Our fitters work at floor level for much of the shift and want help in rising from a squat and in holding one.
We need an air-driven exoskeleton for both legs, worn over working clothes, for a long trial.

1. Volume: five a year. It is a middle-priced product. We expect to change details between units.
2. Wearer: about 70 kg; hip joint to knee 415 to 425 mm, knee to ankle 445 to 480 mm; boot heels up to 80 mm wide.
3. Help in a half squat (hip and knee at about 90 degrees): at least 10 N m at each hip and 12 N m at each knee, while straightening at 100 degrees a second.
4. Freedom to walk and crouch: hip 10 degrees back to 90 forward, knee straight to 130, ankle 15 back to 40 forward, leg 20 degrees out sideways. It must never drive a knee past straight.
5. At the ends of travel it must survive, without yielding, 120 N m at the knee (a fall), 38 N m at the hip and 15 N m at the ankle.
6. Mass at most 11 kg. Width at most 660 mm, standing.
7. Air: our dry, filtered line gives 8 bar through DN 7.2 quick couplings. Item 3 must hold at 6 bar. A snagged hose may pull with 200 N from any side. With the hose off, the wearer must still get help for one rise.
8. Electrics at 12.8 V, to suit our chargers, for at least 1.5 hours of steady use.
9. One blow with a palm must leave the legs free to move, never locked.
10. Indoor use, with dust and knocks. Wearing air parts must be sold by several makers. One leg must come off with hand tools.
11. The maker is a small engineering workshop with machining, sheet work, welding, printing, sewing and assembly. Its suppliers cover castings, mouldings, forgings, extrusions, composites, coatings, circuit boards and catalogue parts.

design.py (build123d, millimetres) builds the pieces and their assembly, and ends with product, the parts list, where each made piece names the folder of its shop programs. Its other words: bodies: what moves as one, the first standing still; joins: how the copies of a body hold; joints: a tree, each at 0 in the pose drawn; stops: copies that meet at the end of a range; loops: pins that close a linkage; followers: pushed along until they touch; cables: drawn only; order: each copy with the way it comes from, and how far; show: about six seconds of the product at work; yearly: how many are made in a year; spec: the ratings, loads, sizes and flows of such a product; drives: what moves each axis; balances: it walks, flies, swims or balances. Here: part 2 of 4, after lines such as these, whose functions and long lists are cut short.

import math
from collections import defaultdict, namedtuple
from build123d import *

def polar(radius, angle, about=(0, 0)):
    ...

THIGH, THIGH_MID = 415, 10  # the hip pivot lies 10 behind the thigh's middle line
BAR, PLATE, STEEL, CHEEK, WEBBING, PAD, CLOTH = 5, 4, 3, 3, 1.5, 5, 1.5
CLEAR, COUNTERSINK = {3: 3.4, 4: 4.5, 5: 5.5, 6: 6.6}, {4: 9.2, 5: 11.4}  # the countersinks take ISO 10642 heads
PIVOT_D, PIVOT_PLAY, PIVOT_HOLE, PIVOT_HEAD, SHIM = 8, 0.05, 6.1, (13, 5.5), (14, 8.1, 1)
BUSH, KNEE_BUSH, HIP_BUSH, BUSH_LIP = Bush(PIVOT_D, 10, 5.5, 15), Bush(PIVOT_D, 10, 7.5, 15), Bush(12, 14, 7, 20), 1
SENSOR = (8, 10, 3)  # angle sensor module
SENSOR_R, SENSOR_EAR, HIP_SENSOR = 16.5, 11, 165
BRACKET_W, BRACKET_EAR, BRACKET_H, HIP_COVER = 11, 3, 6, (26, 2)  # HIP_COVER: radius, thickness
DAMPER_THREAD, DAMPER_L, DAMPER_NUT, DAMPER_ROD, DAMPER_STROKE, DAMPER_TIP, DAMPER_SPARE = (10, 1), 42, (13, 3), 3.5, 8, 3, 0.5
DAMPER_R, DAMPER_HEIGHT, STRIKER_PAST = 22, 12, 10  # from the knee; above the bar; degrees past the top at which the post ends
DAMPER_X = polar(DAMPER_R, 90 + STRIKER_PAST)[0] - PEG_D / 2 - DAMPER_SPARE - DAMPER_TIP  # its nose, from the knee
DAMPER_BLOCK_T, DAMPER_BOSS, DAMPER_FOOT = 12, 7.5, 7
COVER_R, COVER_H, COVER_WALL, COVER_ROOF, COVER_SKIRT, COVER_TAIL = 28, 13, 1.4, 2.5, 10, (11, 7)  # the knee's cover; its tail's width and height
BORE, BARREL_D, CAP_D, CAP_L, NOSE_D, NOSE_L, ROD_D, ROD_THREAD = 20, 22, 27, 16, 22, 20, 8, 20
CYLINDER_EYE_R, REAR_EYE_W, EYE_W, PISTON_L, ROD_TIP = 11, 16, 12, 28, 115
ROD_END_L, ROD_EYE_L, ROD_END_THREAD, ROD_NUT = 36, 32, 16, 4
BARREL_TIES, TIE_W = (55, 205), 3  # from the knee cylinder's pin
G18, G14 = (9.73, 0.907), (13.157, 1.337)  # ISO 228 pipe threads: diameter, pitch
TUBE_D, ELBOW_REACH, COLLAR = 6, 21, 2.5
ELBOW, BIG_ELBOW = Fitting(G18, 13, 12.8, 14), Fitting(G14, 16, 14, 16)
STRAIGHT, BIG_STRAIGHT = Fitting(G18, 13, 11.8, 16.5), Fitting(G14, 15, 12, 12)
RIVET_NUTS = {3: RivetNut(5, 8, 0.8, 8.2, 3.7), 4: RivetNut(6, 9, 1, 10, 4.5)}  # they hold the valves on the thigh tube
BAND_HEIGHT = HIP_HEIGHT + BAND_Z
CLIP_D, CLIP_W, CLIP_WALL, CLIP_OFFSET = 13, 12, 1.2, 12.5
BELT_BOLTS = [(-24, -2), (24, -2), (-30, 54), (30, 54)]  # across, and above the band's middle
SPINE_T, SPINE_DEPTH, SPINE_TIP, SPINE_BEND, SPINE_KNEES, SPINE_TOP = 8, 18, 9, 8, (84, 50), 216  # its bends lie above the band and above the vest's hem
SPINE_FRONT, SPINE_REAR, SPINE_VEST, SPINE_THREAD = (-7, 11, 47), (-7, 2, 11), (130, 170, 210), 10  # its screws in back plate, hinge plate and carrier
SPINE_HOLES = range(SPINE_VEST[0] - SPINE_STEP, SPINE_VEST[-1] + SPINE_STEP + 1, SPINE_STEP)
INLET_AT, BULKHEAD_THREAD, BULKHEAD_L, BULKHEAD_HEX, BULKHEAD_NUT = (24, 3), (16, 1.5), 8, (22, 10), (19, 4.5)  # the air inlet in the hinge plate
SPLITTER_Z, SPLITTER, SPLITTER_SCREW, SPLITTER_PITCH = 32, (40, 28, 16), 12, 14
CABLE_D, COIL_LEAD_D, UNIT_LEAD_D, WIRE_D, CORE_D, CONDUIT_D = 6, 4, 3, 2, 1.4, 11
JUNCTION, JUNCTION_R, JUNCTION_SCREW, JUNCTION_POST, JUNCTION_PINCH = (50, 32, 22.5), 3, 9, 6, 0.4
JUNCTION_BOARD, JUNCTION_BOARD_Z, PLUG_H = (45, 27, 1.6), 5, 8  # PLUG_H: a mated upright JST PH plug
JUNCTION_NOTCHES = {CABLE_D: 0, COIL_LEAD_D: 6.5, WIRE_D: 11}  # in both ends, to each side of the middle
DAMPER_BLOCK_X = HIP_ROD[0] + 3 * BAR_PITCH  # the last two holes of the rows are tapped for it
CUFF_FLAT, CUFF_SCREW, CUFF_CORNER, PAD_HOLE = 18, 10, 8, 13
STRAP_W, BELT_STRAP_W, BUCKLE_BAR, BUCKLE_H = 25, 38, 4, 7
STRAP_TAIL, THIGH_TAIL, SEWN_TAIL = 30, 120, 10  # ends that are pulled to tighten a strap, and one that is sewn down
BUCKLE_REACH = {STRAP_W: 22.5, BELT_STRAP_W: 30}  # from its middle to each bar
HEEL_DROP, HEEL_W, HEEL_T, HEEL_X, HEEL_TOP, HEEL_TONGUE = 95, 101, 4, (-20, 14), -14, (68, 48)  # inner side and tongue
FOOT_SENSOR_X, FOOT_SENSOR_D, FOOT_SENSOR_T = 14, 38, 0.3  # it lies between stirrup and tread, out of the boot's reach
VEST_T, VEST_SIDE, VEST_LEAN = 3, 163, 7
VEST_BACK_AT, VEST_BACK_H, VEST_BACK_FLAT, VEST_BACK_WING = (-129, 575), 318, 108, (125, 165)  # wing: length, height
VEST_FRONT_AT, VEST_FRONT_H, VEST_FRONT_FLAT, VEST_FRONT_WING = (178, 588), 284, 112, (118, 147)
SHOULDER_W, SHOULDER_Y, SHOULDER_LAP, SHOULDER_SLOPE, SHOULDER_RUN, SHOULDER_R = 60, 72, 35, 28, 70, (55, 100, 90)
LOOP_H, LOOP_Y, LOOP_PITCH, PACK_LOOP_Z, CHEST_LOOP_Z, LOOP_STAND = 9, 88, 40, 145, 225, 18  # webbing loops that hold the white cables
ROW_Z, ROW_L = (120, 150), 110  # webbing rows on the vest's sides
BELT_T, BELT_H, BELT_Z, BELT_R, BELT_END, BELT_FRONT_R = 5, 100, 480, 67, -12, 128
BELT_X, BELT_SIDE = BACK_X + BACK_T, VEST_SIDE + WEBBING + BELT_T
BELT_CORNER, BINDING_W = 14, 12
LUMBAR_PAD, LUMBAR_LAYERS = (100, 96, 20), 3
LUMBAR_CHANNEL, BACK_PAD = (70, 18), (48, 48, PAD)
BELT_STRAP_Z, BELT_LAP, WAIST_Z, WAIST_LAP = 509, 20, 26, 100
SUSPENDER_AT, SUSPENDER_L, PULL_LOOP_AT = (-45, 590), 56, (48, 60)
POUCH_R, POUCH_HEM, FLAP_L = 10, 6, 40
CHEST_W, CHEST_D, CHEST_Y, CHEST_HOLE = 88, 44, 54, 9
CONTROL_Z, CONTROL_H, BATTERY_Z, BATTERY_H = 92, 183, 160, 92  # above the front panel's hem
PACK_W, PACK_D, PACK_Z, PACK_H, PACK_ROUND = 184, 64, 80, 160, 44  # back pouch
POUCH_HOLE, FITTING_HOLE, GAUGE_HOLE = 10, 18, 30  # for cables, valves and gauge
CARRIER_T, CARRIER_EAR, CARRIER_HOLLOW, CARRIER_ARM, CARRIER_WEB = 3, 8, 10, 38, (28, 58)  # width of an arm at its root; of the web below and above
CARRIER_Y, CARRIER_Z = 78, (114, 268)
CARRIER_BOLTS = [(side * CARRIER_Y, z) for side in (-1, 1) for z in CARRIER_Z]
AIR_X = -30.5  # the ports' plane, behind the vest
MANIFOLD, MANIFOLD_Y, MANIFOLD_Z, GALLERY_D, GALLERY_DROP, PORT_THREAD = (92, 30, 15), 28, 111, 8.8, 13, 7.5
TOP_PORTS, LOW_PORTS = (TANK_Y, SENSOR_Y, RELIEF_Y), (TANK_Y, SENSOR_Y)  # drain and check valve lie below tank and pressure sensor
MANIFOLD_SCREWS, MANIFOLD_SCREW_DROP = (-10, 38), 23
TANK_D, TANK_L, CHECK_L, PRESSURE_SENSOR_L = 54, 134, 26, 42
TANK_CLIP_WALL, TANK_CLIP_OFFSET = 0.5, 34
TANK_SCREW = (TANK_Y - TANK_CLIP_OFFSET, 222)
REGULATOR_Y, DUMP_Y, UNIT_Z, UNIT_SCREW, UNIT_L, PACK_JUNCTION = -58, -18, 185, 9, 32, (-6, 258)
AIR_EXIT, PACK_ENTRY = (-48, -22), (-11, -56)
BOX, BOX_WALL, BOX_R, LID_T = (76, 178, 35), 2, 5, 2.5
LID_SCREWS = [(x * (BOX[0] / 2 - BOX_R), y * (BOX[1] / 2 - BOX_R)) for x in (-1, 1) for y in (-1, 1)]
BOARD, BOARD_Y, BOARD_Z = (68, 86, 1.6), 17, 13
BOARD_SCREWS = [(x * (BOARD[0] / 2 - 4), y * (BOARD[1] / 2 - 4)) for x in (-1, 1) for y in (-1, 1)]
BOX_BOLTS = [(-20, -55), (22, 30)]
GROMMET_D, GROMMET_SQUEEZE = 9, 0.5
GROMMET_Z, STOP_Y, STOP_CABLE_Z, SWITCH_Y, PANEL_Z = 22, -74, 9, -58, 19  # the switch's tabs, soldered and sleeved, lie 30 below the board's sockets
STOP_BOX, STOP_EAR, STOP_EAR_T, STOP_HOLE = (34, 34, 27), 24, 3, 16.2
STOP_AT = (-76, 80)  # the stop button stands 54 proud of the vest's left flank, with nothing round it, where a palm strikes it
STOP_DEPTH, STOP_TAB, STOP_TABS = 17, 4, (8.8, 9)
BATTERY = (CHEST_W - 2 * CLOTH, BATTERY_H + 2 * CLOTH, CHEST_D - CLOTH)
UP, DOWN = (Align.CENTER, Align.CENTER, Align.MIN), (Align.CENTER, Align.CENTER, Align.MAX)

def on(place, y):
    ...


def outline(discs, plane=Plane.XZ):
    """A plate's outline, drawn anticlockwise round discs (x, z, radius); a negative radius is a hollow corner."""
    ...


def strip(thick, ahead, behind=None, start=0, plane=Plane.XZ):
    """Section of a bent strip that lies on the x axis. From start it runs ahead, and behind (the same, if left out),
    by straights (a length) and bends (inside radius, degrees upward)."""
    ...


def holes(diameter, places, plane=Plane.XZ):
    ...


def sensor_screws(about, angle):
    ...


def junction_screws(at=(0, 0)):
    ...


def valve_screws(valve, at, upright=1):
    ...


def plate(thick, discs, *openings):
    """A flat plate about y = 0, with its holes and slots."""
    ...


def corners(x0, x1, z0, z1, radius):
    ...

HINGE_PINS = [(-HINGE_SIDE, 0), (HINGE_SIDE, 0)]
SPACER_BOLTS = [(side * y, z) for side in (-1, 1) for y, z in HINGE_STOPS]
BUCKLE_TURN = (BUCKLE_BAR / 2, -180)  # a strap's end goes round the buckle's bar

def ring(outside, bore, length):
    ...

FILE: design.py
def make_hip_cover():
    """A ring that shuts the stop's slot on the lever's inner face, and holds the angle sensor in a pocket beside the ring magnet."""
    with BuildPart() as cover:
        add(ring(2 * HIP_COVER[0], 2 * SENSOR_R - BRACKET_W - 0.6, HIP_COVER[1]))
        with BuildSketch():
            with Locations((SENSOR_R, 0)):
                SlotCenterToCenter(2 * SENSOR_EAR, BRACKET_W - 3, rotation=90)
        extrude(amount=BRACKET_EAR)
        with Locations((SENSOR_R, 0)):
            Box(BRACKET_W, SENSOR[1] + 4, BRACKET_H, align=UP)
        with Locations((SENSOR_R, 0, BRACKET_H)):
            Box(SENSOR[0] + 0.4, SENSOR[1] + 0.4, SENSOR[2], align=DOWN, mode=Mode.SUBTRACT)
        with Locations((SENSOR_R + BRACKET_W / 2, 0, BRACKET_H)):
            Box(BRACKET_W, WIRE_D + 1.5, SENSOR[2], align=DOWN, mode=Mode.SUBTRACT)  # way for the lead
        with Locations(*sensor_screws((0, 0), 0)):
            Hole(CLEAR[3] / 2)
    return cover.part


def make_knee_cover():
    """Shuts in the damper's rod and the post that meets it, and holds the angle sensor. Its x points to the hip; its tail lies on the
    damper block, between the heads of that block's screws."""
    screw, roof = THIGH - DAMPER_BLOCK_X, COVER_H - COVER_ROOF
    inner, lead = SENSOR_R - BRACKET_W / 2, SENSOR_R + SENSOR[0] / 2
    onward = (Align.MIN, Align.CENTER, Align.MIN)
    with BuildPart() as cover:
        with Locations((0, 0, COVER_H)):
            Cylinder(COVER_R, COVER_SKIRT, align=DOWN)
        chamfer(cover.edges().group_by(Axis.Z)[-1], 0.8)
        Cylinder(COVER_R - COVER_WALL, roof, align=UP, mode=Mode.SUBTRACT)
        with Locations(*[(-DAMPER_X - 1, side * DAMPER_R) for side in (-1, 1)]):  # for the damper of the right or the left leg
            Box(COVER_R, DAMPER_THREAD[0] + 1, roof, align=onward, mode=Mode.SUBTRACT)
        with Locations((inner, 0)):
            Box(screw - DAMPER_BLOCK_T / 2 - inner + 1, SENSOR[1] + 4, roof, align=onward)
            Box(screw + DAMPER_BLOCK_T / 2 - inner, *COVER_TAIL, align=onward)
        with Locations((SENSOR_R, 0)):
            Box(SENSOR[0] + 0.4, SENSOR[1] + 0.4, SENSOR[2], align=UP, mode=Mode.SUBTRACT)
        with Locations((lead, 0)):  # the lead rises, and leaves over the tail
            Box(WIRE_D + 1.5, WIRE_D + 1.5, COVER_H, align=onward, mode=Mode.SUBTRACT)
        with Locations((lead, 0, COVER_TAIL[1])):
            Box(COVER_R, WIRE_D + 1.5, COVER_H, align=onward, mode=Mode.SUBTRACT)
        with Locations((screw, 0, COVER_TAIL[1])):
            Cylinder(3.2, COVER_H, align=UP, mode=Mode.SUBTRACT)
            Hole(CLEAR[3] / 2)
    return cover.part


# ================================================================ belt and vest
def on_belt(places):
    return [(y, z + BAND_HEIGHT - BELT_Z) for y, z in places]


def belt_section(thick, radius, short=0):
    bend = BELT_R + BELT_T
    return strip(thick, [BELT_SIDE - bend, (radius, 90), BELT_END - BELT_X - bend - short])


def make_belt():
    with BuildPart() as belt:
        extrude(belt_section(BELT_T, BELT_R), BELT_H / 2, both=True)
        fillet(belt.edges().filter_by(Axis.X).group_by(Axis.Z)[-1], BELT_CORNER)
        extrude(holes(CLEAR[5], on_belt(BELT_BOLTS), Plane.XY), BELT_T, mode=Mode.SUBTRACT)
        for diameter, heads in ((14, HINGE_PINS), (11, SPACER_BOLTS), (9, [(0, z) for z in SPINE_FRONT])):  # room for the heads of screws
            extrude(holes(diameter, on_belt(heads), Plane.XY), BELT_T, mode=Mode.SUBTRACT)
    return belt.part


def make_belt_binding():
    with BuildPart() as binding:
        extrude(belt_section(WEBBING, BELT_R + BELT_T, BELT_CORNER), BINDING_W / 2, both=True)
    return binding.part


def make_lumbar_pad():
    """One of the layers of firm foam that bring the belt's face into the plane of the back pads. A layer is left out for a hollower back"""
    with BuildPart() as pad:
        add(block(*LUMBAR_PAD, BELT_CORNER))
        extrude(holes(18, on_belt(BELT_BOLTS), Plane.XY), LUMBAR_PAD[2], mode=Mode.SUBTRACT)
        with BuildSketch():  # room for the crest of the backbone
            SlotOverall(*LUMBAR_CHANNEL, rotation=90)
        extrude(amount=LUMBAR_PAD[2], mode=Mode.SUBTRACT)
    return pad.part


def make_back_pad():
    """Lies in the vest before an arm of the carrier, and keeps its bolt off the wearer's back"""
    with BuildPart() as pad:
        add(block(*BACK_PAD, BELT_CORNER))
        Hole(PAD_HOLE / 2)
    return pad.part


def closure(width, path):
    """One half of a buckled strap; the buckle's middle is the origin."""
    with BuildPart() as strap:
        extrude(strip(WEBBING, path, [BUCKLE_TURN, STRAP_TAIL], BUCKLE_REACH[width]), width / 2, both=True)
    return strap.part


def make_belt_strap():
    return closure(BELT_STRAP_W, [VEST_SIDE - BELT_FRONT_R - BUCKLE_REACH[BELT_STRAP_W], (BELT_FRONT_R, 90), BELT_LAP])


FRONT_R = VEST_SIDE - VEST_T - VEST_FRONT_FLAT  # outside radius of the front panel's corners


def make_waist_strap():
    """Is sewn to a wing of the back panel, and draws it round the front panel."""
    return closure(BELT_STRAP_W, [VEST_FRONT_FLAT - BUCKLE_REACH[BELT_STRAP_W], (FRONT_R + VEST_T, 90), WAIST_LAP])


def make_suspender():
    return closure(STRAP_W, [SUSPENDER_L])


def vest_panel(flat, radius, wing, height, top, openings):
    """A padded panel with two wings that go round the wearer's sides; top is the outline above the wings."""
    with BuildPart() as panel:
        extrude(strip(VEST_T, [flat, (radius - VEST_T, 90), wing[0]]), wing[1], dir=(0, 1, 0))
        fillet(panel.edges().filter_by(Axis.X).group_by(Axis.Z)[-1], 22)
        extrude(outline([(x, height + y, r) for x, y, r in top] + corners(6 - flat, flat - 6, 10, height, 2)[:2], Plane.XY), VEST_T, dir=(0, 0, 1))
        for diameter, places in openings:
            extrude(holes(diameter, places, Plane.XY), VEST_T, mode=Mode.SUBTRACT)
    return panel.part


def pack_screws():
    """Where the air supply's units are screwed to their carrier."""
    return ([(y, MANIFOLD_Z - MANIFOLD_SCREW_DROP) for y in MANIFOLD_SCREWS]
            + [(y, UNIT_Z + side * UNIT_SCREW) for y in (REGULATOR_Y, DUMP_Y) for side in (-1, 1)])


def carrier_screws():
    return pack_screws() + [TANK_SCREW] + [(0, z) for z in SPINE_HOLES]


def make_vest_back():
    edge = VEST_BACK_FLAT - 6
    top = [(edge - 8, -8, 8), (42, -8, 8), (0, 22, -40), (-42, -8, 8), (8 - edge, -8, 8)]
    return vest_panel(VEST_BACK_FLAT, VEST_SIDE - VEST_BACK_FLAT, VEST_BACK_WING, VEST_BACK_H, top,
                      [(CLEAR[4], CARRIER_BOLTS), (9, carrier_screws() + junction_screws(PACK_JUNCTION))])


def make_vest_front():
    edge = VEST_FRONT_FLAT - 6
    bolts = [(CHEST_Y - x, CONTROL_Z + CONTROL_H / 2 + y) for x, y in BOX_BOLTS]
    with BuildPart() as panel:
        add(vest_panel(VEST_FRONT_FLAT, FRONT_R, VEST_FRONT_WING, VEST_FRONT_H, [(edge - 8, -8, 8), (8 - edge, -8, 8)], [(CLEAR[4], bolts)]))
        extrude(holes(CLEAR[4], [(STOP_AT[1] + side * STOP_EAR, -STOP_AT[0]) for side in (-1, 1)], Plane.YZ), -VEST_SIDE, mode=Mode.SUBTRACT)
    return panel.part


def shoulder_crown():
    """Where the strap's level part begins, and its length: it is as long as it must be to reach the front panel."""
    rear, crown, front = (radius + VEST_T for radius in SHOULDER_R)
    (lean_cos, lean_sin), (slope_cos, slope_sin) = polar(1, VEST_LEAN), polar(1, SHOULDER_SLOPE)
    x = VEST_BACK_AT[0] + (VEST_T + rear) * lean_cos + VEST_BACK_H * lean_sin
    z = VEST_BACK_AT[1] - (VEST_T + rear) * lean_sin + VEST_BACK_H * lean_cos + rear
    return (x, z), VEST_FRONT_AT[0] - VEST_T - x - crown * slope_sin - SHOULDER_RUN * slope_cos - front * (1 - slope_sin)


def make_shoulder_strap():
    path = [(SHOULDER_R[0], 90 - VEST_LEAN), shoulder_crown()[1], (SHOULDER_R[1], SHOULDER_SLOPE), SHOULDER_RUN, (SHOULDER_R[2], 90 - SHOULDER_SLOPE), SHOULDER_LAP]
    with BuildPart() as strap:
        extrude(strip(VEST_T, path, [SHOULDER_LAP]), SHOULDER_W / 2, both=True)
    return strap.part


def make_cable_loop():
    with BuildPart() as loop:
        extrude(strip(WEBBING, [1, (3, 90), LOOP_H - 3 - 3 * WEBBING, (WEBBING, -90), 6]), STRAP_W / 2, both=True)
    return loop.part


def make_webbing_row():
    with BuildPart() as row:
        extrude(strip(WEBBING, [ROW_L], [(VEST_SIDE - VEST_BACK_FLAT, 90), 3]), STRAP_W / 2, both=True)
    return row.part


def make_pull_loop():
    with BuildPart() as loop:
        extrude(strip(WEBBING, [(10, 110), 16, (8, 95), 62], [14]), STRAP_W / 2, both=True)
    return loop.part


def pouch_section(width, depth):
    """Front, sides and the two hems that are sewn to the vest."""
    bend = POUCH_R + CLOTH
    return strip(CLOTH, [width / 2 - bend, (POUCH_R, 90), depth - bend - 2 * CLOTH, (CLOTH, -90), POUCH_HEM])


def make_control_pouch():
    with BuildPart() as pouch:
        extrude(pouch_section(CHEST_W, CHEST_D), CONTROL_H / 2, both=True)
        with Locations((-CHEST_W / 2, (STOP_Y + SWITCH_Y) / 2 + 3, CHEST_D)):  # opening for the switch and the stop button's cable
            Box(3 * POUCH_HEM, SWITCH_Y - STOP_Y + 18, PANEL_Z + 11.5, align=DOWN, mode=Mode.SUBTRACT)
    return pouch.part


def make_battery_pouch():
    with BuildPart() as pouch:
        extrude(pouch_section(CHEST_W, CHEST_D), BATTERY_H / 2, both=True)
    return pouch.part


def make_back_pouch():
    rear, front, top = POUCH_R + CLOTH, PACK_D - 2 * CLOTH, PACK_H + PACK_ROUND - 0.5
    side = [*corners(PACK_H - 10, top, rear, front, 2)[:1], (top - PACK_ROUND + rear, PACK_ROUND, PACK_ROUND - rear), *corners(PACK_H - 10, top, rear, front, 2)[2:]]
    with BuildPart() as pouch:
        extrude(pouch_section(PACK_W, PACK_D), PACK_H, dir=(0, 1, 0))
        for x in (-PACK_W / 2, PACK_W / 2 - CLOTH):  # the sides rise under the round lid
            extrude(outline(side, Plane.YZ.offset(x)), CLOTH, dir=(1, 0, 0))
        extrude(holes(GAUGE_HOLE, [(REGULATOR_Y, UNIT_Z - PACK_Z)], Plane.XY), CLOTH, mode=Mode.SUBTRACT)
    return pouch.part


def flap(width, depth, radius, openings):
    """Closes a pouch's end and laps its front; the origin is its edge on the vest."""
    with BuildPart() as part:
        extrude(strip(CLOTH, [depth - radius, (radius, 90), FLAP_L], [], 0), width / 2, both=True)
        fillet(part.edges().filter_by(Axis.X).group_by(Axis.Z)[-1], 10)
        extrude(openings, CLOTH, mode=Mode.SUBTRACT)
    return part.part


def make_chest_flap():
    with BuildSketch() as slot:  # the cables' plugs pass through it
        with Locations((GROMMET_Z, 0)):
            SlotCenterToCenter(2 * CHEST_HOLE, POUCH_HOLE, rotation=90)
    return flap(CHEST_W, CHEST_D, CLOTH, slot.sketch)


def make_pack_floor():
    with BuildSketch() as openings:  # for the air line, the drain, the check valve and the spine
        with Locations((-AIR_EXIT[0], -AIR_EXIT[1])):
            Circle(POUCH_HOLE / 2)
        with Locations(*[(-AIR_X, -y) for y in LOW_PORTS]):
            Circle(FITTING_HOLE / 2)
        Rectangle(2 * (CARRIER_T + SPINE_DEPTH), SPINE_T + 2)
    return flap(PACK_W, PACK_D, CLOTH, openings.sketch)


def make_pack_lid():
    return flap(PACK_W, PACK_D, PACK_ROUND, holes(POUCH_HOLE, [(-PACK_ENTRY[0], side * PACK_ENTRY[1]) for side in (-1, 1)], Plane.XY))


# ================================================================ air supply and controller
def make_carrier():
    """A web along the spine with four tapered arms to the vest's bolts, and lugs for manifold and regulator."""
    (low, high), (narrow, wide), hollow = CARRIER_Z, CARRIER_WEB, CARRIER_HOLLOW
    root = CARRIER_ARM - CARRIER_EAR + hollow
    feet = [(y, MANIFOLD_Z - MANIFOLD_SCREW_DROP, CARRIER_EAR - 1) for y in MANIFOLD_SCREWS]
    lower = [(CARRIER_Y, low, CARRIER_EAR), (narrow / 2 + hollow, low + CARRIER_EAR + hollow, -hollow)]
    upper = [(wide / 2 + hollow, high - root + hollow, -hollow), (CARRIER_Y, high, CARRIER_EAR)]
    lug = [(REGULATOR_Y, UNIT_Z + side * UNIT_SCREW, CARRIER_EAR - 1) for side in (1, -1)]
    throat = UNIT_SCREW + CARRIER_EAR - 1 + hollow
    left = [*lower, (*TANK_SCREW, CARRIER_EAR - 1), *upper]
    right = [*[(-y, z, r) for y, z, r in upper[::-1]], (-wide / 2 - hollow, UNIT_Z + throat, -hollow), *lug,
             (-narrow / 2 - hollow, UNIT_Z - throat, -hollow), *[(-y, z, r) for y, z, r in lower[::-1]]]
    return plate(CARRIER_T, [*feet, *left, *right], holes(CLEAR[4], CARRIER_BOLTS + carrier_screws()), holes(3, junction_screws(PACK_JUNCTION)))


def manifold_ports():
    """Mouth, way in and depth to the gallery's middle of each port."""
    length, height, _ = MANIFOLD
    return ([((0, MANIFOLD_Y + side * length / 2, -GALLERY_DROP), (0, -side, 0), length / 2) for side in (-1, 1)]
            + [((0, y, 0), (0, 0, -1), GALLERY_DROP) for y in TOP_PORTS] + [((0, y, -height), (0, 0, 1), height - GALLERY_DROP) for y in LOW_PORTS])


def make_manifold():
    """One gallery joins inlet, tank, relief valve, pressure sensor, drain and outlet; all ports are G1/8."""
    length, height, thick = MANIFOLD
    with BuildPart() as manifold:
        with Locations((0, MANIFOLD_Y)):
            Box(thick, length, height, align=DOWN)
        for mouth, way, depth in manifold_ports():
            for diameter, deep in ((GALLERY_D, depth), (G18[0], PORT_THREAD)):
                extrude(holes(diameter, [(0, 0)], Plane(mouth, z_dir=way)), deep, mode=Mode.SUBTRACT)
        extrude(holes(CLEAR[4], [(y, -MANIFOLD_SCREW_DROP) for y in MANIFOLD_SCREWS], Plane.YZ), thick, both=True, mode=Mode.SUBTRACT)
    return manifold.part


def make_junction_box():
    """Holds the board on which a leg's cable parts into its leads; the lid pinches each of them in its notch."""
    length, width, height = JUNCTION
    with BuildPart() as box:
        add(block(*JUNCTION, JUNCTION_R))
        with BuildSketch(Plane.XY.offset(BOX_WALL)):
            RectangleRounded(length - 2 * BOX_WALL, width - 2 * BOX_WALL, JUNCTION_R - BOX_WALL)
        extrude(amount=height, mode=Mode.SUBTRACT)
        extrude(holes(JUNCTION_POST, junction_screws(), Plane.XY), JUNCTION_BOARD_Z)
        extrude(holes(CLEAR[3], junction_screws(), Plane.XY), JUNCTION_BOARD_Z, mode=Mode.SUBTRACT)
        with BuildSketch(Plane.YZ):
            for d, y in JUNCTION_NOTCHES.items():
                with Locations(*[(across, height + JUNCTION_PINCH) for across in sorted({-y, y})]):
                    SlotCenterToCenter(d, d, rotation=90)
        extrude(amount=length, both=True, mode=Mode.SUBTRACT)
    return box.part


def make_junction_lid():
    with BuildPart() as lid:
        add(block(*JUNCTION[:2], LID_T, JUNCTION_R))
        chamfer(lid.edges().group_by(Axis.Z)[-1], 0.8)
        extrude(holes(JUNCTION_POST, junction_screws(), Plane.XY), JUNCTION_BOARD_Z + JUNCTION_BOARD[2] - JUNCTION[2])  # posts that hold the board down
        with Locations(*junction_screws()):
            Hole(CLEAR[3] / 2)
    return lid.part


def make_junction_board():
    with BuildPart() as board:
        Box(*JUNCTION_BOARD, align=UP)
        with Locations(*junction_screws()):
            Hole(1.6)
    return board.part


def make_stop_box():
    """A cup over the stop button's contacts; its ears are bolted to the vest."""
    length, width, height = STOP_BOX
    with BuildPart() as box:
        add(block(*STOP_BOX, BOX_R))
        chamfer(box.edges().group_by(Axis.Z)[-1], 0.8)
        with BuildSketch():
            SlotCenterToCenter(2 * STOP_EAR, 14)
        extrude(amount=STOP_EAR_T)
        add(block(length - 2 * BOX_WALL, width - 2 * BOX_WALL, height - BOX_WALL, BOX_R - BOX_WALL), mode=Mode.SUBTRACT)
        Hole(STOP_HOLE / 2)
        extrude(holes(CLEAR[4], [(-STOP_EAR, 0), (STOP_EAR, 0)], Plane.XY), STOP_EAR_T, mode=Mode.SUBTRACT)
        extrude(holes(CLEAR[5], [(0, STOP_CABLE_Z)]), -width, mode=Mode.SUBTRACT)
    return box.part


def make_control_box():
    width, height, depth = BOX
    side = Plane.YZ.offset(width / 2)
    with BuildPart() as box:
        with BuildSketch():
            RectangleRounded(width, height, BOX_R)
        extrude(amount=depth)
        with BuildSketch(Plane.XY.offset(BOX_WALL)):
            RectangleRounded(width - 2 * BOX_WALL, height - 2 * BOX_WALL, BOX_R - BOX_WALL)
        extrude(amount=depth, mode=Mode.SUBTRACT)
        board_posts = [(x, BOARD_Y + y) for x, y in BOARD_SCREWS]
        extrude(holes(8, LID_SCREWS, Plane.XY), depth)
        extrude(holes(7, board_posts, Plane.XY), BOARD_Z)
        extrude(holes(2.3, LID_SCREWS, Plane.XY.offset(depth)), -10, mode=Mode.SUBTRACT)
        extrude(holes(2.3, board_posts, Plane.XY.offset(BOARD_Z)), -10, mode=Mode.SUBTRACT)
        extrude(holes(CLEAR[4], BOX_BOLTS, Plane.XY), BOX_WALL, mode=Mode.SUBTRACT)
        with BuildSketch(Plane.XZ):  # notches, into which the cables drop with their grommets and plugs
            with Locations((-CHEST_HOLE, depth), (CHEST_HOLE, depth)):
                SlotCenterToCenter(2 * (depth - GROMMET_Z), GROMMET_D, rotation=90)
        extrude(amount=height, both=True, mode=Mode.SUBTRACT)
        extrude(holes(CLEAR[5], [(STOP_Y, STOP_CABLE_Z)], side), -BOX_WALL, mode=Mode.SUBTRACT)
        with BuildSketch(side):
            with Locations((SWITCH_Y, PANEL_Z)):
                Rectangle(12.9, 19.2)  # snap-in rocker switch
        extrude(amount=-BOX_WALL, mode=Mode.SUBTRACT)
    return box.part


def make_control_lid():
    width, height, depth = BOX
    grommets = [(side * CHEST_HOLE, GROMMET_Z - depth) for side in (-1, 1)]
    with BuildPart() as lid:
        with BuildSketch():
            RectangleRounded(width, height, BOX_R)
        extrude(amount=LID_T)
        chamfer(lid.edges().group_by(Axis.Z)[-1], 0.8)
        with BuildSketch():  # ribs that locate it in the box
            with GridLocations(width - 3 * BOX_WALL - 0.6, 0, 2, 1):
                Rectangle(BOX_WALL, height - 6 * BOX_R)
        extrude(amount=-2)
        with BuildSketch():  # tongues that close the notches and squeeze the grommets on their cables
            with GridLocations(2 * CHEST_HOLE, height - BOX_WALL, 2, 2):
                Rectangle(GROMMET_D - 0.6, BOX_WALL)
        extrude(amount=GROMMET_Z - depth + 2.5)
        extrude(holes(GROMMET_D - 2 * GROMMET_SQUEEZE, grommets), height, both=True, mode=Mode.SUBTRACT)
        with Locations(*LID_SCREWS):
            Hole(CLEAR[3] / 2)
    return lid.part


def make_control_board():
    with BuildPart() as board:
        with BuildSketch():
            Rectangle(*BOARD[:2])
            with Locations(*BOARD_SCREWS):
                Circle(1.6, mode=Mode.SUBTRACT)
        extrude(amount=BOARD[2])
    return board.part


# ================================================================ bought: fasteners
def hexagon(across, plane=Plane.XY):
    with BuildSketch(plane) as sketch:
        RegularPolygon(across / 2, 6, major_radius=False, rotation=30)
    return sketch.sketch


def turned(profile):
    """A solid about z from its half section (radius, z)."""
    with BuildPart() as part:
        with BuildSketch(Plane.XZ):
            Polygon(*profile, align=None)
        revolve(axis=Axis.Z)
    return part.part

def make_screw(standard, d, length):
    """Button (ISO 7380), cap (ISO 4762) or countersunk (ISO 10642) screw."""
    key = {"ISO4762": {3: 2.5, 4: 3, 5: 4}}.get(standard, {3: 2, 4: 2.5, 5: 3, 6: 4})[d]
    head, top = {"ISO7380": (10.5 if d == 6 else 1.9 * d, 0.55 * d), "ISO4762": (1.5 * d + 1, d), "ISO10642": (2.24 * d, 0)}[standard]
    with BuildPart() as screw:
        with BuildSketch(Plane.XZ):
            with BuildLine():
                neck = -0.62 * d if standard == "ISO10642" else 0
                Polyline((0, top), (0, -length), (0.38 * d, -length), (d / 2, 0.12 * d - length), (d / 2, neck), (head / 2, 0))
                if standard == "ISO7380":
                    Line((head / 2, 0), (head / 2, 0.15 * top))
                    RadiusArc((head / 2, 0.15 * top), (0.42 * d, top), -0.62 * head)
                    Line((0.42 * d, top), (0, top))
                elif standard == "ISO4762":
                    Polyline((head / 2, 0), (head / 2, 0.9 * top), (head / 2 - 0.1 * top, top), (0, top))
                else:
                    Line((head / 2, 0), (0, 0))
            make_face()
        revolve(axis=Axis.Z)
        extrude(hexagon(key, Plane.XY.offset(top)), -0.42 * d, mode=Mode.SUBTRACT)
    return screw.part


def make_tapping_screw(length):
    with BuildPart() as screw:
        add(turned([(0, -length), (0.3, -length), (1.45, 2.3 - length), (1.45, 0), (2.75, 0), (2.75, 1.4), (1.8, 2.4), (0, 2.4)]))
        with Locations((0, 0, 2.4)):
            for angle in (0, 90):
                Box(3, 0.7, 1.3, rotation=(0, 0, angle), align=DOWN, mode=Mode.SUBTRACT)
    return screw.part


def make_nut(d, across, high, overall=0):
    with BuildPart() as nut:
        extrude(hexagon(across), high)
        edge = 0.06 * across
        add(turned([(0, 0), (across / 2, 0), (0.58 * across, edge), (0.58 * across, high - edge), (across / 2, high), (0, high)]), mode=Mode.INTERSECT)
        if overall:
            add(turned([(0, high), (0.47 * across, high), (0.47 * across, overall - 0.5), (0.4 * across, overall), (0, overall)]))  # nylon insert
        Hole(d / 2)
    return nut.part


def make_hexagon_bolt(d, length, across, high):
    """ISO 4017."""
    with BuildPart() as bolt:
        add(make_nut(d, across, high))
        add(turned([(0, -length), (0.4 * d, -length), (d / 2, 0.1 * d - length), (d / 2, high), (0, high)]))
    return bolt.part


def make_rivet_nut(d):
    """Its head bears on z = 0; the collar that folds behind the wall is left out"""
    hole, head, rim, length, threaded = RIVET_NUTS[d]
    neck = d / 2 + 0.35
    return turned([(d / 2, -length), (hole / 2 - 0.3, -length), (hole / 2, 0.3 - length), (hole / 2, 0), (head / 2, 0), (head / 2, rim),
                   (neck, rim), (neck, threaded - length), (d / 2, threaded - length)])


def make_shoulder_screw(shoulder):
    """ISO 7379, 8 f9 with an M6 thread; the shoulder's end is z = 0."""
    r, (head, high) = (PIVOT_D - PIVOT_PLAY) / 2, PIVOT_HEAD
    with BuildPart() as screw:
        add(turned([(0, -11), (2.4, -11), (3, -10.4), (3, -2.6), (2.3, -2.6), (2.3, 0), (r - 0.2, 0), (r, 0.2), (r, shoulder),
                    (head / 2, shoulder), (head / 2, shoulder + high - 0.5), (head / 2 - 0.5, shoulder + high), (0, shoulder + high)]))
        extrude(hexagon(4, Plane.XY.offset(shoulder + high)), -3.3, mode=Mode.SUBTRACT)
    return screw.part


def make_bush(bush):
    bore, r, flange, low = bush.bore / 2, bush.seat / 2 + 0.015, bush.flange / 2, BUSH_LIP - bush.length
    return turned([(bore, low), (r - 0.45, low), (r, low + 0.8), (r, 0), (flange, 0), (flange, BUSH_LIP), (bore + 0.3, BUSH_LIP), (bore, BUSH_LIP - 0.3)])


def make_dowel(dowel):
    r, length = dowel.d / 2, dowel.length
    return turned([(0, 0), (r - 0.5, 0), (r, 0.5), (r, length - 0.5), (r - 0.5, length), (0, length)])


# ================================================================ bought: cylinders, valves and fittings
def barrel_ends(stroke):
    """From the rear pin to each end of the barrel."""
    return CYLINDER_EYE_R + CAP_L, CYLINDER_EYE_R + CAP_L + stroke + PISTON_L


def make_barrel(stroke):
    rear, front = barrel_ends(stroke)
    return turned([(BORE / 2, rear), (BARREL_D / 2, rear), (BARREL_D / 2, front), (BORE / 2, front)])


PORT_FACE, PORT_DEPTH = 11.5, 6.5


def end_cap(passage):
    """Stands on z = 0 with its port toward +x; a passage leads from the port to the barrel's side."""
    face = Plane.YZ.offset(PORT_FACE)
    with BuildPart() as cap:
        Cylinder(CAP_D / 2, CAP_L, align=UP)
        chamfer(cap.edges().filter_by(GeomType.CIRCLE), 0.6)
        split(bisect_by=face, keep=Keep.BOTTOM)
        extrude(holes(G18[0], [(0, CAP_L / 2)], face), -PORT_DEPTH, mode=Mode.SUBTRACT)
        extrude(holes(3, [(7, 0)], Plane.XY.offset(CAP_L / 2)), passage * CAP_L / 2, mode=Mode.SUBTRACT)
    return cap.part


def make_rear_cap():
    with BuildPart() as cap:
        add(end_cap(1))
        with BuildSketch(Plane.XZ):
            with Locations((0, -CYLINDER_EYE_R)):
                Circle(CYLINDER_EYE_R)
                Rectangle(2 * CYLINDER_EYE_R, CYLINDER_EYE_R, align=(Align.CENTER, Align.MIN))
                Circle(PIVOT_D / 2, mode=Mode.SUBTRACT)
        extrude(amount=REAR_EYE_W / 2, both=True)
    return cap.part


def make_front_cap():
    with BuildPart() as cap:
        add(end_cap(-1))
        with Locations((0, 0, CAP_L)):
            Cylinder(NOSE_D / 2, NOSE_L, align=UP)
        chamfer(cap.edges().group_by(Axis.Z)[-1], 0.9)
        Hole(ROD_D / 2 + 0.05)
    return cap.part


def make_rod(stroke):
    """Piston and rod, drawn fully in."""
    rear, tip, r = barrel_ends(stroke)[0], ROD_TIP + stroke, BORE / 2 - 0.05
    return turned([(0, rear), (r, rear), (r, rear + PISTON_L), (ROD_D / 2, rear + PISTON_L), (ROD_D / 2, tip - 0.75), (ROD_D / 2 - 0.75, tip), (0, tip)])


BALL_D = 15.88


def rod_end(shank, length):
    """The race of a ball end on its threaded shank."""
    with BuildPart() as body:
        Cylinder(11, 9, rotation=(90, 0, 0))
        fillet(body.edges().filter_by(GeomType.CIRCLE), 1.3)
        with Locations((0, 0, -length)):
            add(shank)
        extrude(holes(ROD_D, [(0, 0)], Plane.XY.offset(-length)), ROD_END_THREAD + 2, mode=Mode.SUBTRACT)
        Sphere(BALL_D / 2 + 0.03, mode=Mode.SUBTRACT)
    return body.part


def make_rod_end():
    with BuildPart() as shank:
        Cylinder(6.25, ROD_END_L - 9.5, align=UP)
        extrude(hexagon(14, Plane.XY.rotated((0, 0, 30))), 5)
    return rod_end(shank.part, ROD_END_L)


def make_rod_eye():
    with BuildPart() as shank:
        Box(14, EYE_W, ROD_EYE_L - 9.5, align=UP)
        chamfer(shank.edges(), 0.8)
    return rod_end(shank.part, ROD_EYE_L)


def make_rod_end_ball():
    with BuildPart() as ball:
        Sphere(BALL_D / 2)
        Box(BALL_D + 1, EYE_W, BALL_D + 1, mode=Mode.INTERSECT)
        Cylinder(PIVOT_D / 2, EYE_W, rotation=(90, 0, 0), mode=Mode.SUBTRACT)
    return ball.part


def make_damper_body():
    """Threaded from end to end; its nose is z = 0."""
    with BuildPart() as body:
        Cylinder(DAMPER_THREAD[0] / 2, DAMPER_L, align=DOWN)
        chamfer(body.edges().filter_by(GeomType.CIRCLE), 0.6)
        Cylinder(DAMPER_ROD / 2 + 0.05, 2 * DAMPER_STROKE, align=DOWN, mode=Mode.SUBTRACT)
        with Locations((0, 0, -DAMPER_L)):
            Box(DAMPER_THREAD[0], 1.2, 1.5, align=UP, mode=Mode.SUBTRACT)  # slot for a screwdriver
    return body.part


def make_damper_rod():
    """Drawn fully out."""
    with BuildPart() as rod:
        with Locations((0, 0, -DAMPER_STROKE)):
            Cylinder(DAMPER_ROD / 2, 2 * DAMPER_STROKE + DAMPER_TIP, align=UP)
    return rod.part


def valve_ports(v):
    """Outlets A and B above, supply P and exhausts R and S below: (x, side, thread)."""
    return [(-v.outlet, 1, v.port), (v.outlet, 1, v.port), (0, -1, v.port), (-v.exhaust, -1, G18), (v.exhaust, -1, G18)]


def valve_ends(v):
    """Where each pilot block starts, and the way that it faces."""
    return (-v.body / 2, -1), (v.body / 2 + v.centring, 1)


def valve_gland(v):
    """Where the lead leaves a coil's plug, from the start of its pilot block."""
    return v.pilot + v.coil + 6, 0, v.tall / 2 + v.plug / 2 + 1


def make_valve_body(v):
    with BuildPart() as body:
        Box(v.body, v.thick, v.tall)
        fillet(body.edges().filter_by(Axis.X), 1)
        for x, side, thread in valve_ports(v):
            extrude(holes(thread[0], [(x, 0)], Plane.XY.offset(side * v.tall / 2)), -side * 7, mode=Mode.SUBTRACT)
        screws = valve_screws(v, (0, 0))
        extrude(holes(v.screw + 0.3, screws), v.thick, both=True, mode=Mode.SUBTRACT)
        for side in (-1, 1):
            extrude(holes(1.5 * v.screw + 1.4, screws, Plane.XZ.offset(side * v.thick / 2)), -side * v.sunk, mode=Mode.SUBTRACT)
    return body.part


def make_valve_cap(v):
    """Holds the spring that centres the spool."""
    with BuildPart() as cap:
        Box(v.centring, v.thick - 0.4, v.tall - 0.4, align=(Align.MIN, Align.CENTER, Align.CENTER))
        chamfer(cap.edges().filter_by(Axis.X), 0.8)
    return cap.part


def make_valve_pilot(v):
    with BuildPart() as pilot:
        Box(v.pilot, v.thick - 1, v.tall - 1, align=(Align.MIN, Align.CENTER, Align.CENTER))
        chamfer(pilot.edges().filter_by(Axis.X), 0.8)
        with Locations((v.pilot / 2, 0, v.tall / 2 - 0.5)):  # hand button
            Cylinder(4, 4, mode=Mode.SUBTRACT)
            Cylinder(3.2, 4)
        for side in (-1, 1):  # the pilot's vent
            extrude(holes(3, [(v.pilot / 2, 0)], Plane.XZ.offset(side * (v.thick - 1) / 2)), -side, mode=Mode.SUBTRACT)
    return pilot.part


def make_valve_coil(v):
    top, (gland, _, z) = v.tall / 2 - 1, valve_gland(v)
    with BuildPart() as coil:
        with BuildSketch(Plane.YZ.offset(v.pilot)):
            with Locations((0, top - v.coil / 2)):
                RectangleRounded(v.thick - 1.4, v.coil, 1.5)
        extrude(amount=v.coil)
        with BuildSketch(Plane.XY.offset(top)):  # its plug
            with Locations((v.pilot + v.coil / 2, 0)):
                RectangleRounded(v.coil - 2, v.thick - 3.6, 2)
        extrude(amount=v.plug)
        extrude(holes(0.68 * v.thick, [(0, top - v.coil / 2)], Plane.YZ.offset(v.pilot + v.coil)), v.nut)  # its nut
        extrude(holes(9, [(0, z)], Plane.YZ.offset(gland)), -7)
        extrude(holes(4.2, [(0, z)], Plane.YZ.offset(gland)), -3, mode=Mode.SUBTRACT)
    return coil.part


STUD_L = 6


def stud(thread, across, high=5):
    """The threaded stud and hexagon of a fitting, which seats on z = 0."""
    r = thread[0] / 2
    with BuildPart() as part:
        extrude(hexagon(across), high)
        add(turned([(0, -STUD_L), (r - 0.6, -STUD_L), (r, 0.6 - STUD_L), (r, 0), (0, 0)]))
    return part.part


def make_elbow_stud(f):
    with BuildPart() as part:
        add(stud(f.thread, f.hexagon))
        Hole(2.1)
    return part.part


def make_elbow_body(f):
    mouth = Plane.YZ.offset(ELBOW_REACH - COLLAR)
    with BuildPart() as body:
        extrude(holes(f.body - 1, [(0, 0)], Plane.XY.offset(5)), f.height - 5)
        extrude(holes(f.body, [(0, f.height)], mouth), COLLAR - ELBOW_REACH - f.body / 2)
        fillet(body.faces().sort_by(Axis.X)[0].edges(), 0.2 * f.body)
        extrude(holes(4.2, [(0, 0)], Plane.XY), f.height, mode=Mode.SUBTRACT)
        extrude(holes(TUBE_D + 0.2, [(0, f.height)], mouth), COLLAR - ELBOW_REACH - 2.1, mode=Mode.SUBTRACT)
    return body.part


def make_straight_body(f):
    with BuildPart() as body:
        add(stud(f.thread, f.hexagon))
        Cylinder(f.body / 2, f.height, align=UP)
        chamfer(body.faces().sort_by(Axis.Z)[-1].edges(), 0.6)
        Hole(2.25)
        extrude(holes(TUBE_D + 0.2, [(0, 0)], Plane.XY.offset(f.height)), -f.height + 2, mode=Mode.SUBTRACT)
    return body.part


def make_collar(outside=12):
    """The release collar of a push-in fitting, standing on the fitting's mouth."""
    r = TUBE_D / 2 + 0.1
    return turned([(r, 0), (r + 1, 0), (r + 1, 1), (outside / 2, 1), (outside / 2, COLLAR - 0.3), (outside / 2 - 0.3, COLLAR), (r, COLLAR)])


def make_throttle():
    with BuildPart() as throttle:
        add(stud(G18, 13, 8))
        extrude(hexagon(7, Plane.XY.offset(8)), 3)  # lock nut of the needle
        Cylinder(2, 16, align=UP)
        with Locations((0, 0, 16)):
            Cylinder(3.5, 4, align=UP)
        Cylinder(2.5, STUD_L, align=DOWN, mode=Mode.SUBTRACT)
    return throttle.part


def make_flat_throttle():
    with BuildPart() as throttle:
        add(stud(G18, 13, 4))
        Cylinder(5, 6, align=UP)
        Cylinder(2.5, STUD_L, align=DOWN, mode=Mode.SUBTRACT)
    return throttle.part


def push_in_port(at, way, length=5):
    """The boss of a built-in push-in port."""
    plane = Plane(at, z_dir=way)
    with BuildPart() as port:
        extrude(holes(12, [(0, 0)], plane), length)
        extrude(holes(TUBE_D + 0.2, [(0, 0)], plane), length, mode=Mode.SUBTRACT)
    return port.part


def make_splitter():
    width, height, thick = SPLITTER
    with BuildPart() as splitter:
        Box(height, width, thick, align=UP)
        fillet(splitter.edges().filter_by(Axis.Y), 1.5)
        add(push_in_port((height / 2, 0, thick / 2), (1, 0, 0)))
        for side in (-1, 1):
            for x in (-SPLITTER_PITCH / 2, SPLITTER_PITCH / 2):
                add(push_in_port((x, side * width / 2, thick / 2), (0, side, 0)))
        extrude(holes(4, [(0, side * SPLITTER_SCREW) for side in (-1, 1)], Plane.XY), 8, mode=Mode.SUBTRACT)
    return splitter.part


def make_plug():
    with BuildPart() as plug:
        add(turned([(0, -STUD_L), (G18[0] / 2, -STUD_L), (G18[0] / 2, 0), (7, 0), (7, 3), (0, 3)]))
        extrude(hexagon(5, Plane.XY.offset(3)), -5, mode=Mode.SUBTRACT)
    return plug.part


def port_unit(across, diameter, height, bore=0):
    """A check valve, relief valve, drain or sensor that stands in a G1/8 port."""
    with BuildPart() as unit:
        add(stud(G18, across, 6))
        Cylinder(diameter / 2, height, align=UP)
        chamfer(unit.faces().sort_by(Axis.Z)[-1].edges(), 1)
        Cylinder(2, STUD_L, align=DOWN, mode=Mode.SUBTRACT)
        if bore:
            extrude(holes(bore, [(0, 0)], Plane.XY.offset(height)), -8, mode=Mode.SUBTRACT)
    return unit.part


def make_bulkhead():
    """Its hexagon bears on z = 0 and is tapped G1/4; the end that passes through the plate is tapped G1/8."""
    across, high = BULKHEAD_HEX
    with BuildPart() as bulkhead:
        extrude(hexagon(across), high)
        Cylinder(BULKHEAD_THREAD[0] / 2, BULKHEAD_L, align=DOWN)
        extrude(holes(G14[0], [(0, 0)], Plane.XY.offset(high)), -PORT_THREAD, mode=Mode.SUBTRACT)
        extrude(holes(G18[0], [(0, 0)], Plane.XY.offset(-BULKHEAD_L)), PORT_THREAD, mode=Mode.SUBTRACT)
        Hole(3.5)
    return bulkhead.part


def make_coupling_plug():
    """The plug of a DN 7.2 quick coupling."""
    with BuildPart() as plug:
        add(stud(G14, 17))
        add(turned([(0, 5), (6, 5), (6, 11), (4.75, 12.5), (4.75, 15), (6, 16.5), (6, 18.5), (5, 20), (5, 24.5), (4.5, 25), (0, 25)]))
        Hole(2.75)
    return plug.part


def make_tank():
    with BuildPart() as tank:
        for wall, mode in ((0, Mode.ADD), (1.5, Mode.SUBTRACT)):
            with BuildSketch(Plane.XZ):
                with Locations((0, 6 + TANK_L / 2)):
                    RectangleRounded(TANK_D - 2 * wall, TANK_L - 2 * wall, 18 - wall)
                split(bisect_by=Plane.YZ)
            revolve(axis=Axis.Z, mode=mode)
        add(stud(G18, 15, 6.5))
        Cylinder(2.5, 18, mode=Mode.SUBTRACT)
    return tank.part


AIR_Z = -AIR_X - CARRIER_T  # height of the ports over the carrier


def inline_unit(width):
    with BuildPart() as unit:
        Box(UNIT_L, width, AIR_Z + 8, align=UP)
        fillet(unit.edges().filter_by(Axis.Z), 2)
        for side in (-1, 1):
            add(push_in_port((side * UNIT_L / 2, 0, AIR_Z), (side, 0, 0), 3))
        extrude(holes(4, [(side * UNIT_SCREW, 0) for side in (-1, 1)], Plane.XY), 8, mode=Mode.SUBTRACT)
    return unit.part


def make_regulator():
    with BuildPart() as regulator:
        add(inline_unit(24))
        extrude(holes(20, [(0, 18)]), 29)  # setting knob
        chamfer(regulator.faces().sort_by(Axis.Y)[0].edges(), 1.5)
        with Locations((0, 0, AIR_Z + 8)):
            add(turned([(0, 0), (5, 0), (5, 8), (13, 8), (13, 24), (11.5, 24), (11.5, 23), (0, 23)]))  # gauge
    return regulator.part


def make_dump_valve():
    with BuildPart() as valve:
        add(inline_unit(18))
        with Locations((0, 0, AIR_Z + 8)):
            Box(22, 18, 18, align=UP)  # coil
    return valve.part


# ================================================================ bought: electrics, clips and buckles
def block(length, width, height, radius):
    with BuildPart() as part:
        with BuildSketch():
            RectangleRounded(length, width, radius)
        extrude(amount=height)
    return part.part


def make_battery():
    width, height, depth = BATTERY
    with BuildPart() as pack:
        Box(width, height, depth, align=UP)
        fillet(pack.edges().filter_by(Axis.Y), POUCH_R)
        fillet(pack.faces().filter_by(Axis.Y).edges(), CLOTH + 0.5)
    return pack.part


def make_foot_sensor():
    with BuildPart() as film:
        with BuildSketch():
            Circle(FOOT_SENSOR_D / 2)
            Rectangle(FOOT_SENSOR_X - HEEL_X[0], 8, align=(Align.MAX, Align.CENTER))
        extrude(amount=FOOT_SENSOR_T)
    return film.part


def make_stop_body():
    with BuildPart() as body:
        Cylinder(10, 5, align=UP)
        fillet(body.edges().group_by(Axis.Z)[-1], 1.2)
        Cylinder(8, 9.5, align=DOWN)
    return body.part


def make_stop_head():
    with BuildPart() as head:
        with Locations((0, 0, 13)):
            Cylinder(15, 14, align=UP)
        fillet(head.edges().group_by(Axis.Z)[-1], 7)
        with Locations((0, 0, 5)):
            Cylinder(6.5, 8, align=UP)
    return head.part


def make_stop_contacts():
    with BuildPart() as contacts:
        with Locations((0, 0, -9.5)):
            Cylinder(7.9, STOP_DEPTH - 9.5, align=DOWN)
        with Locations((0, 0, -STOP_DEPTH)):
            with GridLocations(*STOP_TABS, 2, 2):
                Box(0.5, 2.8, STOP_TAB, align=DOWN)  # solder tabs
    return contacts.part


def make_rocker_switch():
    with BuildPart() as switch:
        Box(21, 15, 2, align=UP)
        Box(19, 12.7, 11, align=DOWN)
        with BuildSketch(Plane.XZ):
            Polygon((-8.3, 2), (8.3, 2), (8.3, 5), (0, 3.2), (-8.3, 3), align=None)
        extrude(amount=5, both=True)
        with GridLocations(7, 0, 2, 1):
            Box(0.8, 4.8, 17, align=DOWN)
    return switch.part


def make_grommet(bore, hole, flange, wall):
    lip = flange / 9
    return turned([(bore / 2, -wall - lip), (flange / 2, -wall - lip), (flange / 2, -wall), (hole / 2, -wall), (hole / 2, 0), (flange / 2, 0), (flange / 2, lip), (bore / 2, lip)])


def make_clip(inside, wall, offset, hole):
    """P-clip: the screw is at the origin, the loop beside it along x."""
    r = inside / 2 + wall
    with BuildPart() as clip:
        with BuildSketch(Plane.XZ):
            with Locations((-CLIP_W / 2, 0)):
                Rectangle(CLIP_W / 2 + offset, 2 * wall, align=Align.MIN)
            with Locations((offset, r)):
                Circle(r)
                Circle(inside / 2, mode=Mode.SUBTRACT)
        extrude(amount=CLIP_W / 2, both=True)
        extrude(holes(hole, [(0, 0)], Plane.XY), 2 * wall, mode=Mode.SUBTRACT)
    return clip.part


def make_tie(wide, thick, width):
    """A tie as wound round a bar."""
    with BuildPart() as tie:
        with BuildSketch(Plane.XZ):
            RectangleRounded(wide + 2, thick + 2, 1.2)
            Rectangle(wide, thick, mode=Mode.SUBTRACT)
        extrude(amount=width / 2, both=True)
    return tie.part


def make_barrel_tie():
    with BuildPart() as tie:
        Cylinder(BARREL_D / 2 + 1, TIE_W, align=UP)
        with Locations((BARREL_D / 2 + 1.5, 0, TIE_W / 2)):
            Box(3, 4.5, TIE_W + 1.5)  # its head
        Hole(BARREL_D / 2)
    return tie.part


def buckle_half(strap, side, start):
    """The frame of a buckle's half, with the round bar for its strap."""
    reach, width = BUCKLE_REACH[strap], strap + 6
    with BuildPart() as half:
        with Locations((side * (reach + BUCKLE_BAR / 2 + start) / 2, 0)):
            Box(reach + BUCKLE_BAR / 2 - start, width, BUCKLE_H)
        fillet(half.edges().filter_by(Axis.Y).group_by(Axis.X)[-1 if side > 0 else 0], 2)
        with Locations((side * reach, 0)):
            Box(BUCKLE_BAR + 6, strap + 1, BUCKLE_H, mode=Mode.SUBTRACT)
            Cylinder(BUCKLE_BAR / 2 - 0.02, strap + 2, rotation=(90, 0, 0))
    return half.part


def make_buckle_socket(strap):
    mouth = 0.35 * BUCKLE_REACH[strap]
    with BuildPart() as socket:
        add(buckle_half(strap, -1, -mouth))
        with Locations((-mouth / 2, strap / 2 + 5), (-mouth / 2, -strap / 2 - 5)):  # bays where fingers reach the prongs
            Cylinder(0.3 * strap, BUCKLE_H, mode=Mode.SUBTRACT)
        with Locations((-mouth / 2, 0)):
            Box(3 * mouth, strap + 1, BUCKLE_H - 2.6, mode=Mode.SUBTRACT)
    return socket.part


def make_buckle_plug(strap):
    mouth = 0.35 * BUCKLE_REACH[strap]
    with BuildPart() as plug:
        add(buckle_half(strap, 1, mouth))
        with Locations((-0.4 * mouth, 0)):
            with GridLocations(0, strap / 2 - 1.5, 1, 3):
                Box(2.8 * mouth, 3, BUCKLE_H - 3)  # two prongs and the guide between them
        with Locations((-mouth / 2, strap / 2 + 1), (-mouth / 2, -strap / 2 - 1)):
            Box(0.6 * mouth, 3, BUCKLE_H - 3)  # their barbs
    return plug.part


# ================================================================ placing
# Screws in tapped holes and plain nuts are set with thread locker.
PLACES, BODIES, JOINS, JOINTS, LOOPS, STOPS, DRIVES, FOLLOWERS, CABLES = defaultdict(list), defaultdict(list), [], [], [], [], [], [], []
FORWARD, BACK, IN, OUT, ABOVE, BELOW = (1, 0, 0), (-1, 0, 0), (0, 1, 0), (0, -1, 0), (0, 0, 1), (0, 0, -1)


def numbers(vector):
    return [round(value, 9) for value in vector]


class Link:
    """A frame on one body, in which pieces are put in their order of assembly. On the left side its y is mirrored."""

    def __init__(self, body, steps, plane=Plane.XY, side=1):
        self.body, self.steps, self.plane, self.side = body, steps, plane, side

    def way(self, v):
        return self.plane.x_dir * v[0] + self.plane.y_dir * (self.side * v[1]) + self.plane.z_dir * v[2]

    def point(self, at):
        return self.plane.origin + self.way(at)

    def frame(self, at, z, x):
        return Plane(self.point(at), x_dir=self.way(x or (ABOVE if z[0] else FORWARD)), z_dir=self.way(z))

    def sub(self, at=(0, 0, 0), z=ABOVE, x=None, body=None):
        return Link(body or self.body, self.steps, self.frame(at, z, x), self.side)

    def pitched(self, at, angle, body=None):
        """A frame that is tipped nose down about y."""
        cos, sin = polar(1, angle)
        return self.sub(at, (sin, 0, cos), (cos, 0, -sin), body)

    def aside(self, steps=None):
        """The same frame, for pieces that are built aside as a group."""
        return Link(self.body, [] if steps is None else steps, self.plane, self.side)

    def copy(self, piece, at=(0, 0, 0), z=ABOVE, x=None, **joins):
        PLACES[piece].append(Location(self.frame(at, z, x)))
        name = f"{piece}-{len(PLACES[piece])}"
        BODIES[self.body].append(name)
        JOINS.extend([name, other, kind] for kind, others in joins.items() for other in ([others] if isinstance(others, str) else others))
        return name

    def step(self, copies, come, travel):
        if not self.steps:
            self.steps.append({"put": copies})
        elif isinstance(come, str):
            self.steps.append({"put": copies, "in_place": come})
        else:
            self.steps.append({"put": copies, "from": numbers(self.way(come)), "travel": travel})

    def put(self, piece, at=(0, 0, 0), z=ABOVE, x=None, come=None, travel=20, **joins):
        name = self.copy(piece, at, z, x, **joins)
        self.step([name], come or z, travel)
        return name

    def fit(self, name, group, come, travel):
        if len(group.steps) == 1:
            return self.step(group.steps[0]["put"], come, travel)
        self.steps.append({"group": name, "steps": group.steps})
        self.step(["@" + name], come, travel)

    def screw(self, kind, d, length, at, z):
        return self.put(f"{kind} M{d}x{length}", at, z, travel=length + 3)

    def bolt(self, d, length, at, z, grip, washer=None, kind="Button screw", nut=None):
        """A screw whose head bears at "at", and its nut at the other end of the grip."""
        self.screw(kind, d, length, at, z)
        far, back = Vector(at) - Vector(z) * grip, tuple(-Vector(z))
        if washer:
            self.put(washer, tuple(far), back, travel=length - grip + 3)
            far -= Vector(z) * WASHERS[washer][2]
        self.put(nut or f"Lock nut M{d}", tuple(far), back, travel=length - grip + 3)

    def axis(self, v):
        return numbers(self.way(v) * self.side)

    def hinge(self, name, moves, at, axis, limits, now, **more):
        JOINTS.append({"name": name, "type": "hinge", "on": self.body, "moves": moves.body, "at": numbers(self.point(at)),
                       "axis": self.axis(axis), "range": [limit - now for limit in limits], **more})


WASHERS = {"Washer M5": (10, 5.3, 1), "Washer M6": (12, 6.4, 1.6), "Large washer M4": (12, 4.3, 1), "Large washer M5": (15, 5.3, 1), "Large washer M6": (18, 6.4, 1.6)}
MOUTH = {}  # a frame at each port, gland and socket; tube or lead leaves along its z


def elbow(link, name, at, z, x, size="Elbow", flats=None):
    fitting, port = BIG_ELBOW if size == "Big elbow" else ELBOW, link.sub(at, z, x)
    mouth = (ELBOW_REACH - COLLAR, 0, fitting.height)
    link.step([link.copy(f"{size} stud", at, z, flats or x), port.copy(f"{size} body"), port.copy(f"{size} collar", mouth, FORWARD)], z, STUD_L + 3)
    MOUTH[name] = port.sub(mouth, FORWARD)


def straight(link, name, at, z, big=False):
    fitting, size, port = (BIG_STRAIGHT if big else STRAIGHT), ("Big connector" if big else "Connector"), link.sub(at, z)
    link.step([port.copy(f"{size} body"), port.copy(f"{size} collar", (0, 0, fitting.height))], z, STUD_L + 3)
    MOUTH[name] = port.sub((0, 0, fitting.height))


def junction(link, name, at, z, x):
    """Box, board and lid on two screws, which go into the plate."""
    box = MOUTH[name] = link.sub(at, z, x)
    for piece, height in (("Junction box", 0), ("Junction board", JUNCTION_BOARD_Z), ("Junction lid", JUNCTION[2])):
        box.put(piece, (0, 0, height), travel=JUNCTION[2])
    top = JUNCTION[2] + LID_T
    for place in junction_screws():
        box.screw("Button screw", 3, 30, (*place, top), ABOVE)


def buckle(link, width, at, z, x):
    size = "Buckle" if width == STRAP_W else "Wide buckle"
    link.step([link.copy(f"{size} {half}", at, z, x) for half in ("socket", "plug")], z, 20)


def buckled(link, name, piece, width, sewn_to):
    """A buckle and the two straps that are threaded through it; the link's x runs along them and its z toward the wearer."""
    group = link.aside()
    buckle(group, width, (0, 0, -BUCKLE_BAR / 2), ABOVE, FORWARD)
    for way, panel in zip((FORWARD, BACK), sewn_to):
        group.put(piece, x=way, come="threaded", sew=panel)
    return name, group


# ---------------------------------------------------------------- vest, pouches and belt
ORDER = []
world = Link("trunk", ORDER)
back = world.pitched(on(VEST_BACK_AT, 0), VEST_LEAN)
front = world.sub(on(VEST_FRONT_AT, 0))


def mirrored(link, side):
    return Link(link.body, link.steps, link.plane, side)


def build_air_supply(pack):
    pack.put("Carrier", (-CARRIER_T / 2, 0, 0), x=IN)
    block = pack.aside()
    block.put("Manifold", (AIR_X, 0, MANIFOLD_Z))
    block.put("Plug", (AIR_X, MANIFOLD_Y + MANIFOLD[0] / 2, MANIFOLD_Z - GALLERY_DROP), IN)
    straight(block, "manifold", (AIR_X, MANIFOLD_Y - MANIFOLD[0] / 2, MANIFOLD_Z - GALLERY_DROP), OUT)
    for piece, y in zip(("Tank", "Pressure sensor", "Relief valve"), TOP_PORTS):
        block.put(piece, (AIR_X, y, MANIFOLD_Z))
    block.put("Tank clip", (-CARRIER_T, *TANK_SCREW), BACK, IN, come=ABOVE, travel=45, clamp="Tank-1")
    low = MANIFOLD_Z - MANIFOLD_SCREW_DROP
    for y in MANIFOLD_SCREWS:
        pack.put("Threaded spacer", (-CARRIER_T, y, low), BACK)
    pack.put("Regulator", (-CARRIER_T, REGULATOR_Y, UNIT_Z), BACK)
    pack.put("Dump valve", (-CARRIER_T, DUMP_Y, UNIT_Z), BACK)
    junction(pack, "pack junction", (-CARRIER_T, *PACK_JUNCTION), BACK, IN)
    for y, z in pack_screws():
        pack.screw("Button screw", 4, 8, (0, y, z), FORWARD)
    pack.fit("manifold", block, BACK, 70)
    for y in MANIFOLD_SCREWS:
        pack.screw("Cap screw", 4, 25, (AIR_X - MANIFOLD[2] / 2, y, low), BACK)
    pack.bolt(4, 10, (0, *TANK_SCREW), FORWARD, CARRIER_T + 2 * TANK_CLIP_WALL)


def build_controller(box):
    """The box's z points away from the chest, its y up."""
    box.put("Control box")
    for x in (-CHEST_HOLE, CHEST_HOLE):
        for way in (IN, OUT):
            box.put("Grommet", (x, way[1] * BOX[1] / 2, GROMMET_Z), way, come=ABOVE, travel=BOX[2] - GROMMET_Z + GROMMET_D)
    box.put("Wire grommet", (BOX[0] / 2, STOP_Y, STOP_CABLE_Z), FORWARD, travel=8)
    box.put("Power switch", (BOX[0] / 2, SWITCH_Y, PANEL_Z), FORWARD, snap="Control box-1")


def build_stop_button(cup):
    top = (0, 0, STOP_BOX[2])
    cup.put("Stop box")
    cup.put("Wire grommet", (0, STOP_BOX[1] / 2, STOP_CABLE_Z), IN, travel=8)
    cup.step([cup.copy(f"Stop button {part}", top) for part in ("body", "head")], ABOVE, 12)
    cup.put("Stop button nut", (0, 0, STOP_BOX[2] - BOX_WALL), BELOW, travel=STOP_BOX[2])
    cup.put("Stop button contacts", top, come=BELOW, travel=STOP_BOX[2])


def close_controller(box):
    box.put("Control board", (0, BOARD_Y, BOARD_Z), travel=BOX[2])
    for x, y in BOARD_SCREWS:
        box.put("Tapping screw", (x, BOARD_Y + y, BOARD_Z + BOARD[2]), travel=BOX[2])
    box.put("Control lid", (0, 0, BOX[2]))
    for x, y in LID_SCREWS:
        box.put("Tapping screw", (x, y, BOX[2] + LID_T))


def close_pouch(link, pouch, y, low, high, pieces=("Chest flap", "Chest flap"), way=FORWARD):
    for piece, z, inward in zip(pieces, (low - 2 * CLOTH, high), (ABOVE, BELOW)):
        link.put(piece, (0, y, z), inward, way, come=way, travel=PACK_D + 10, sew=pouch)
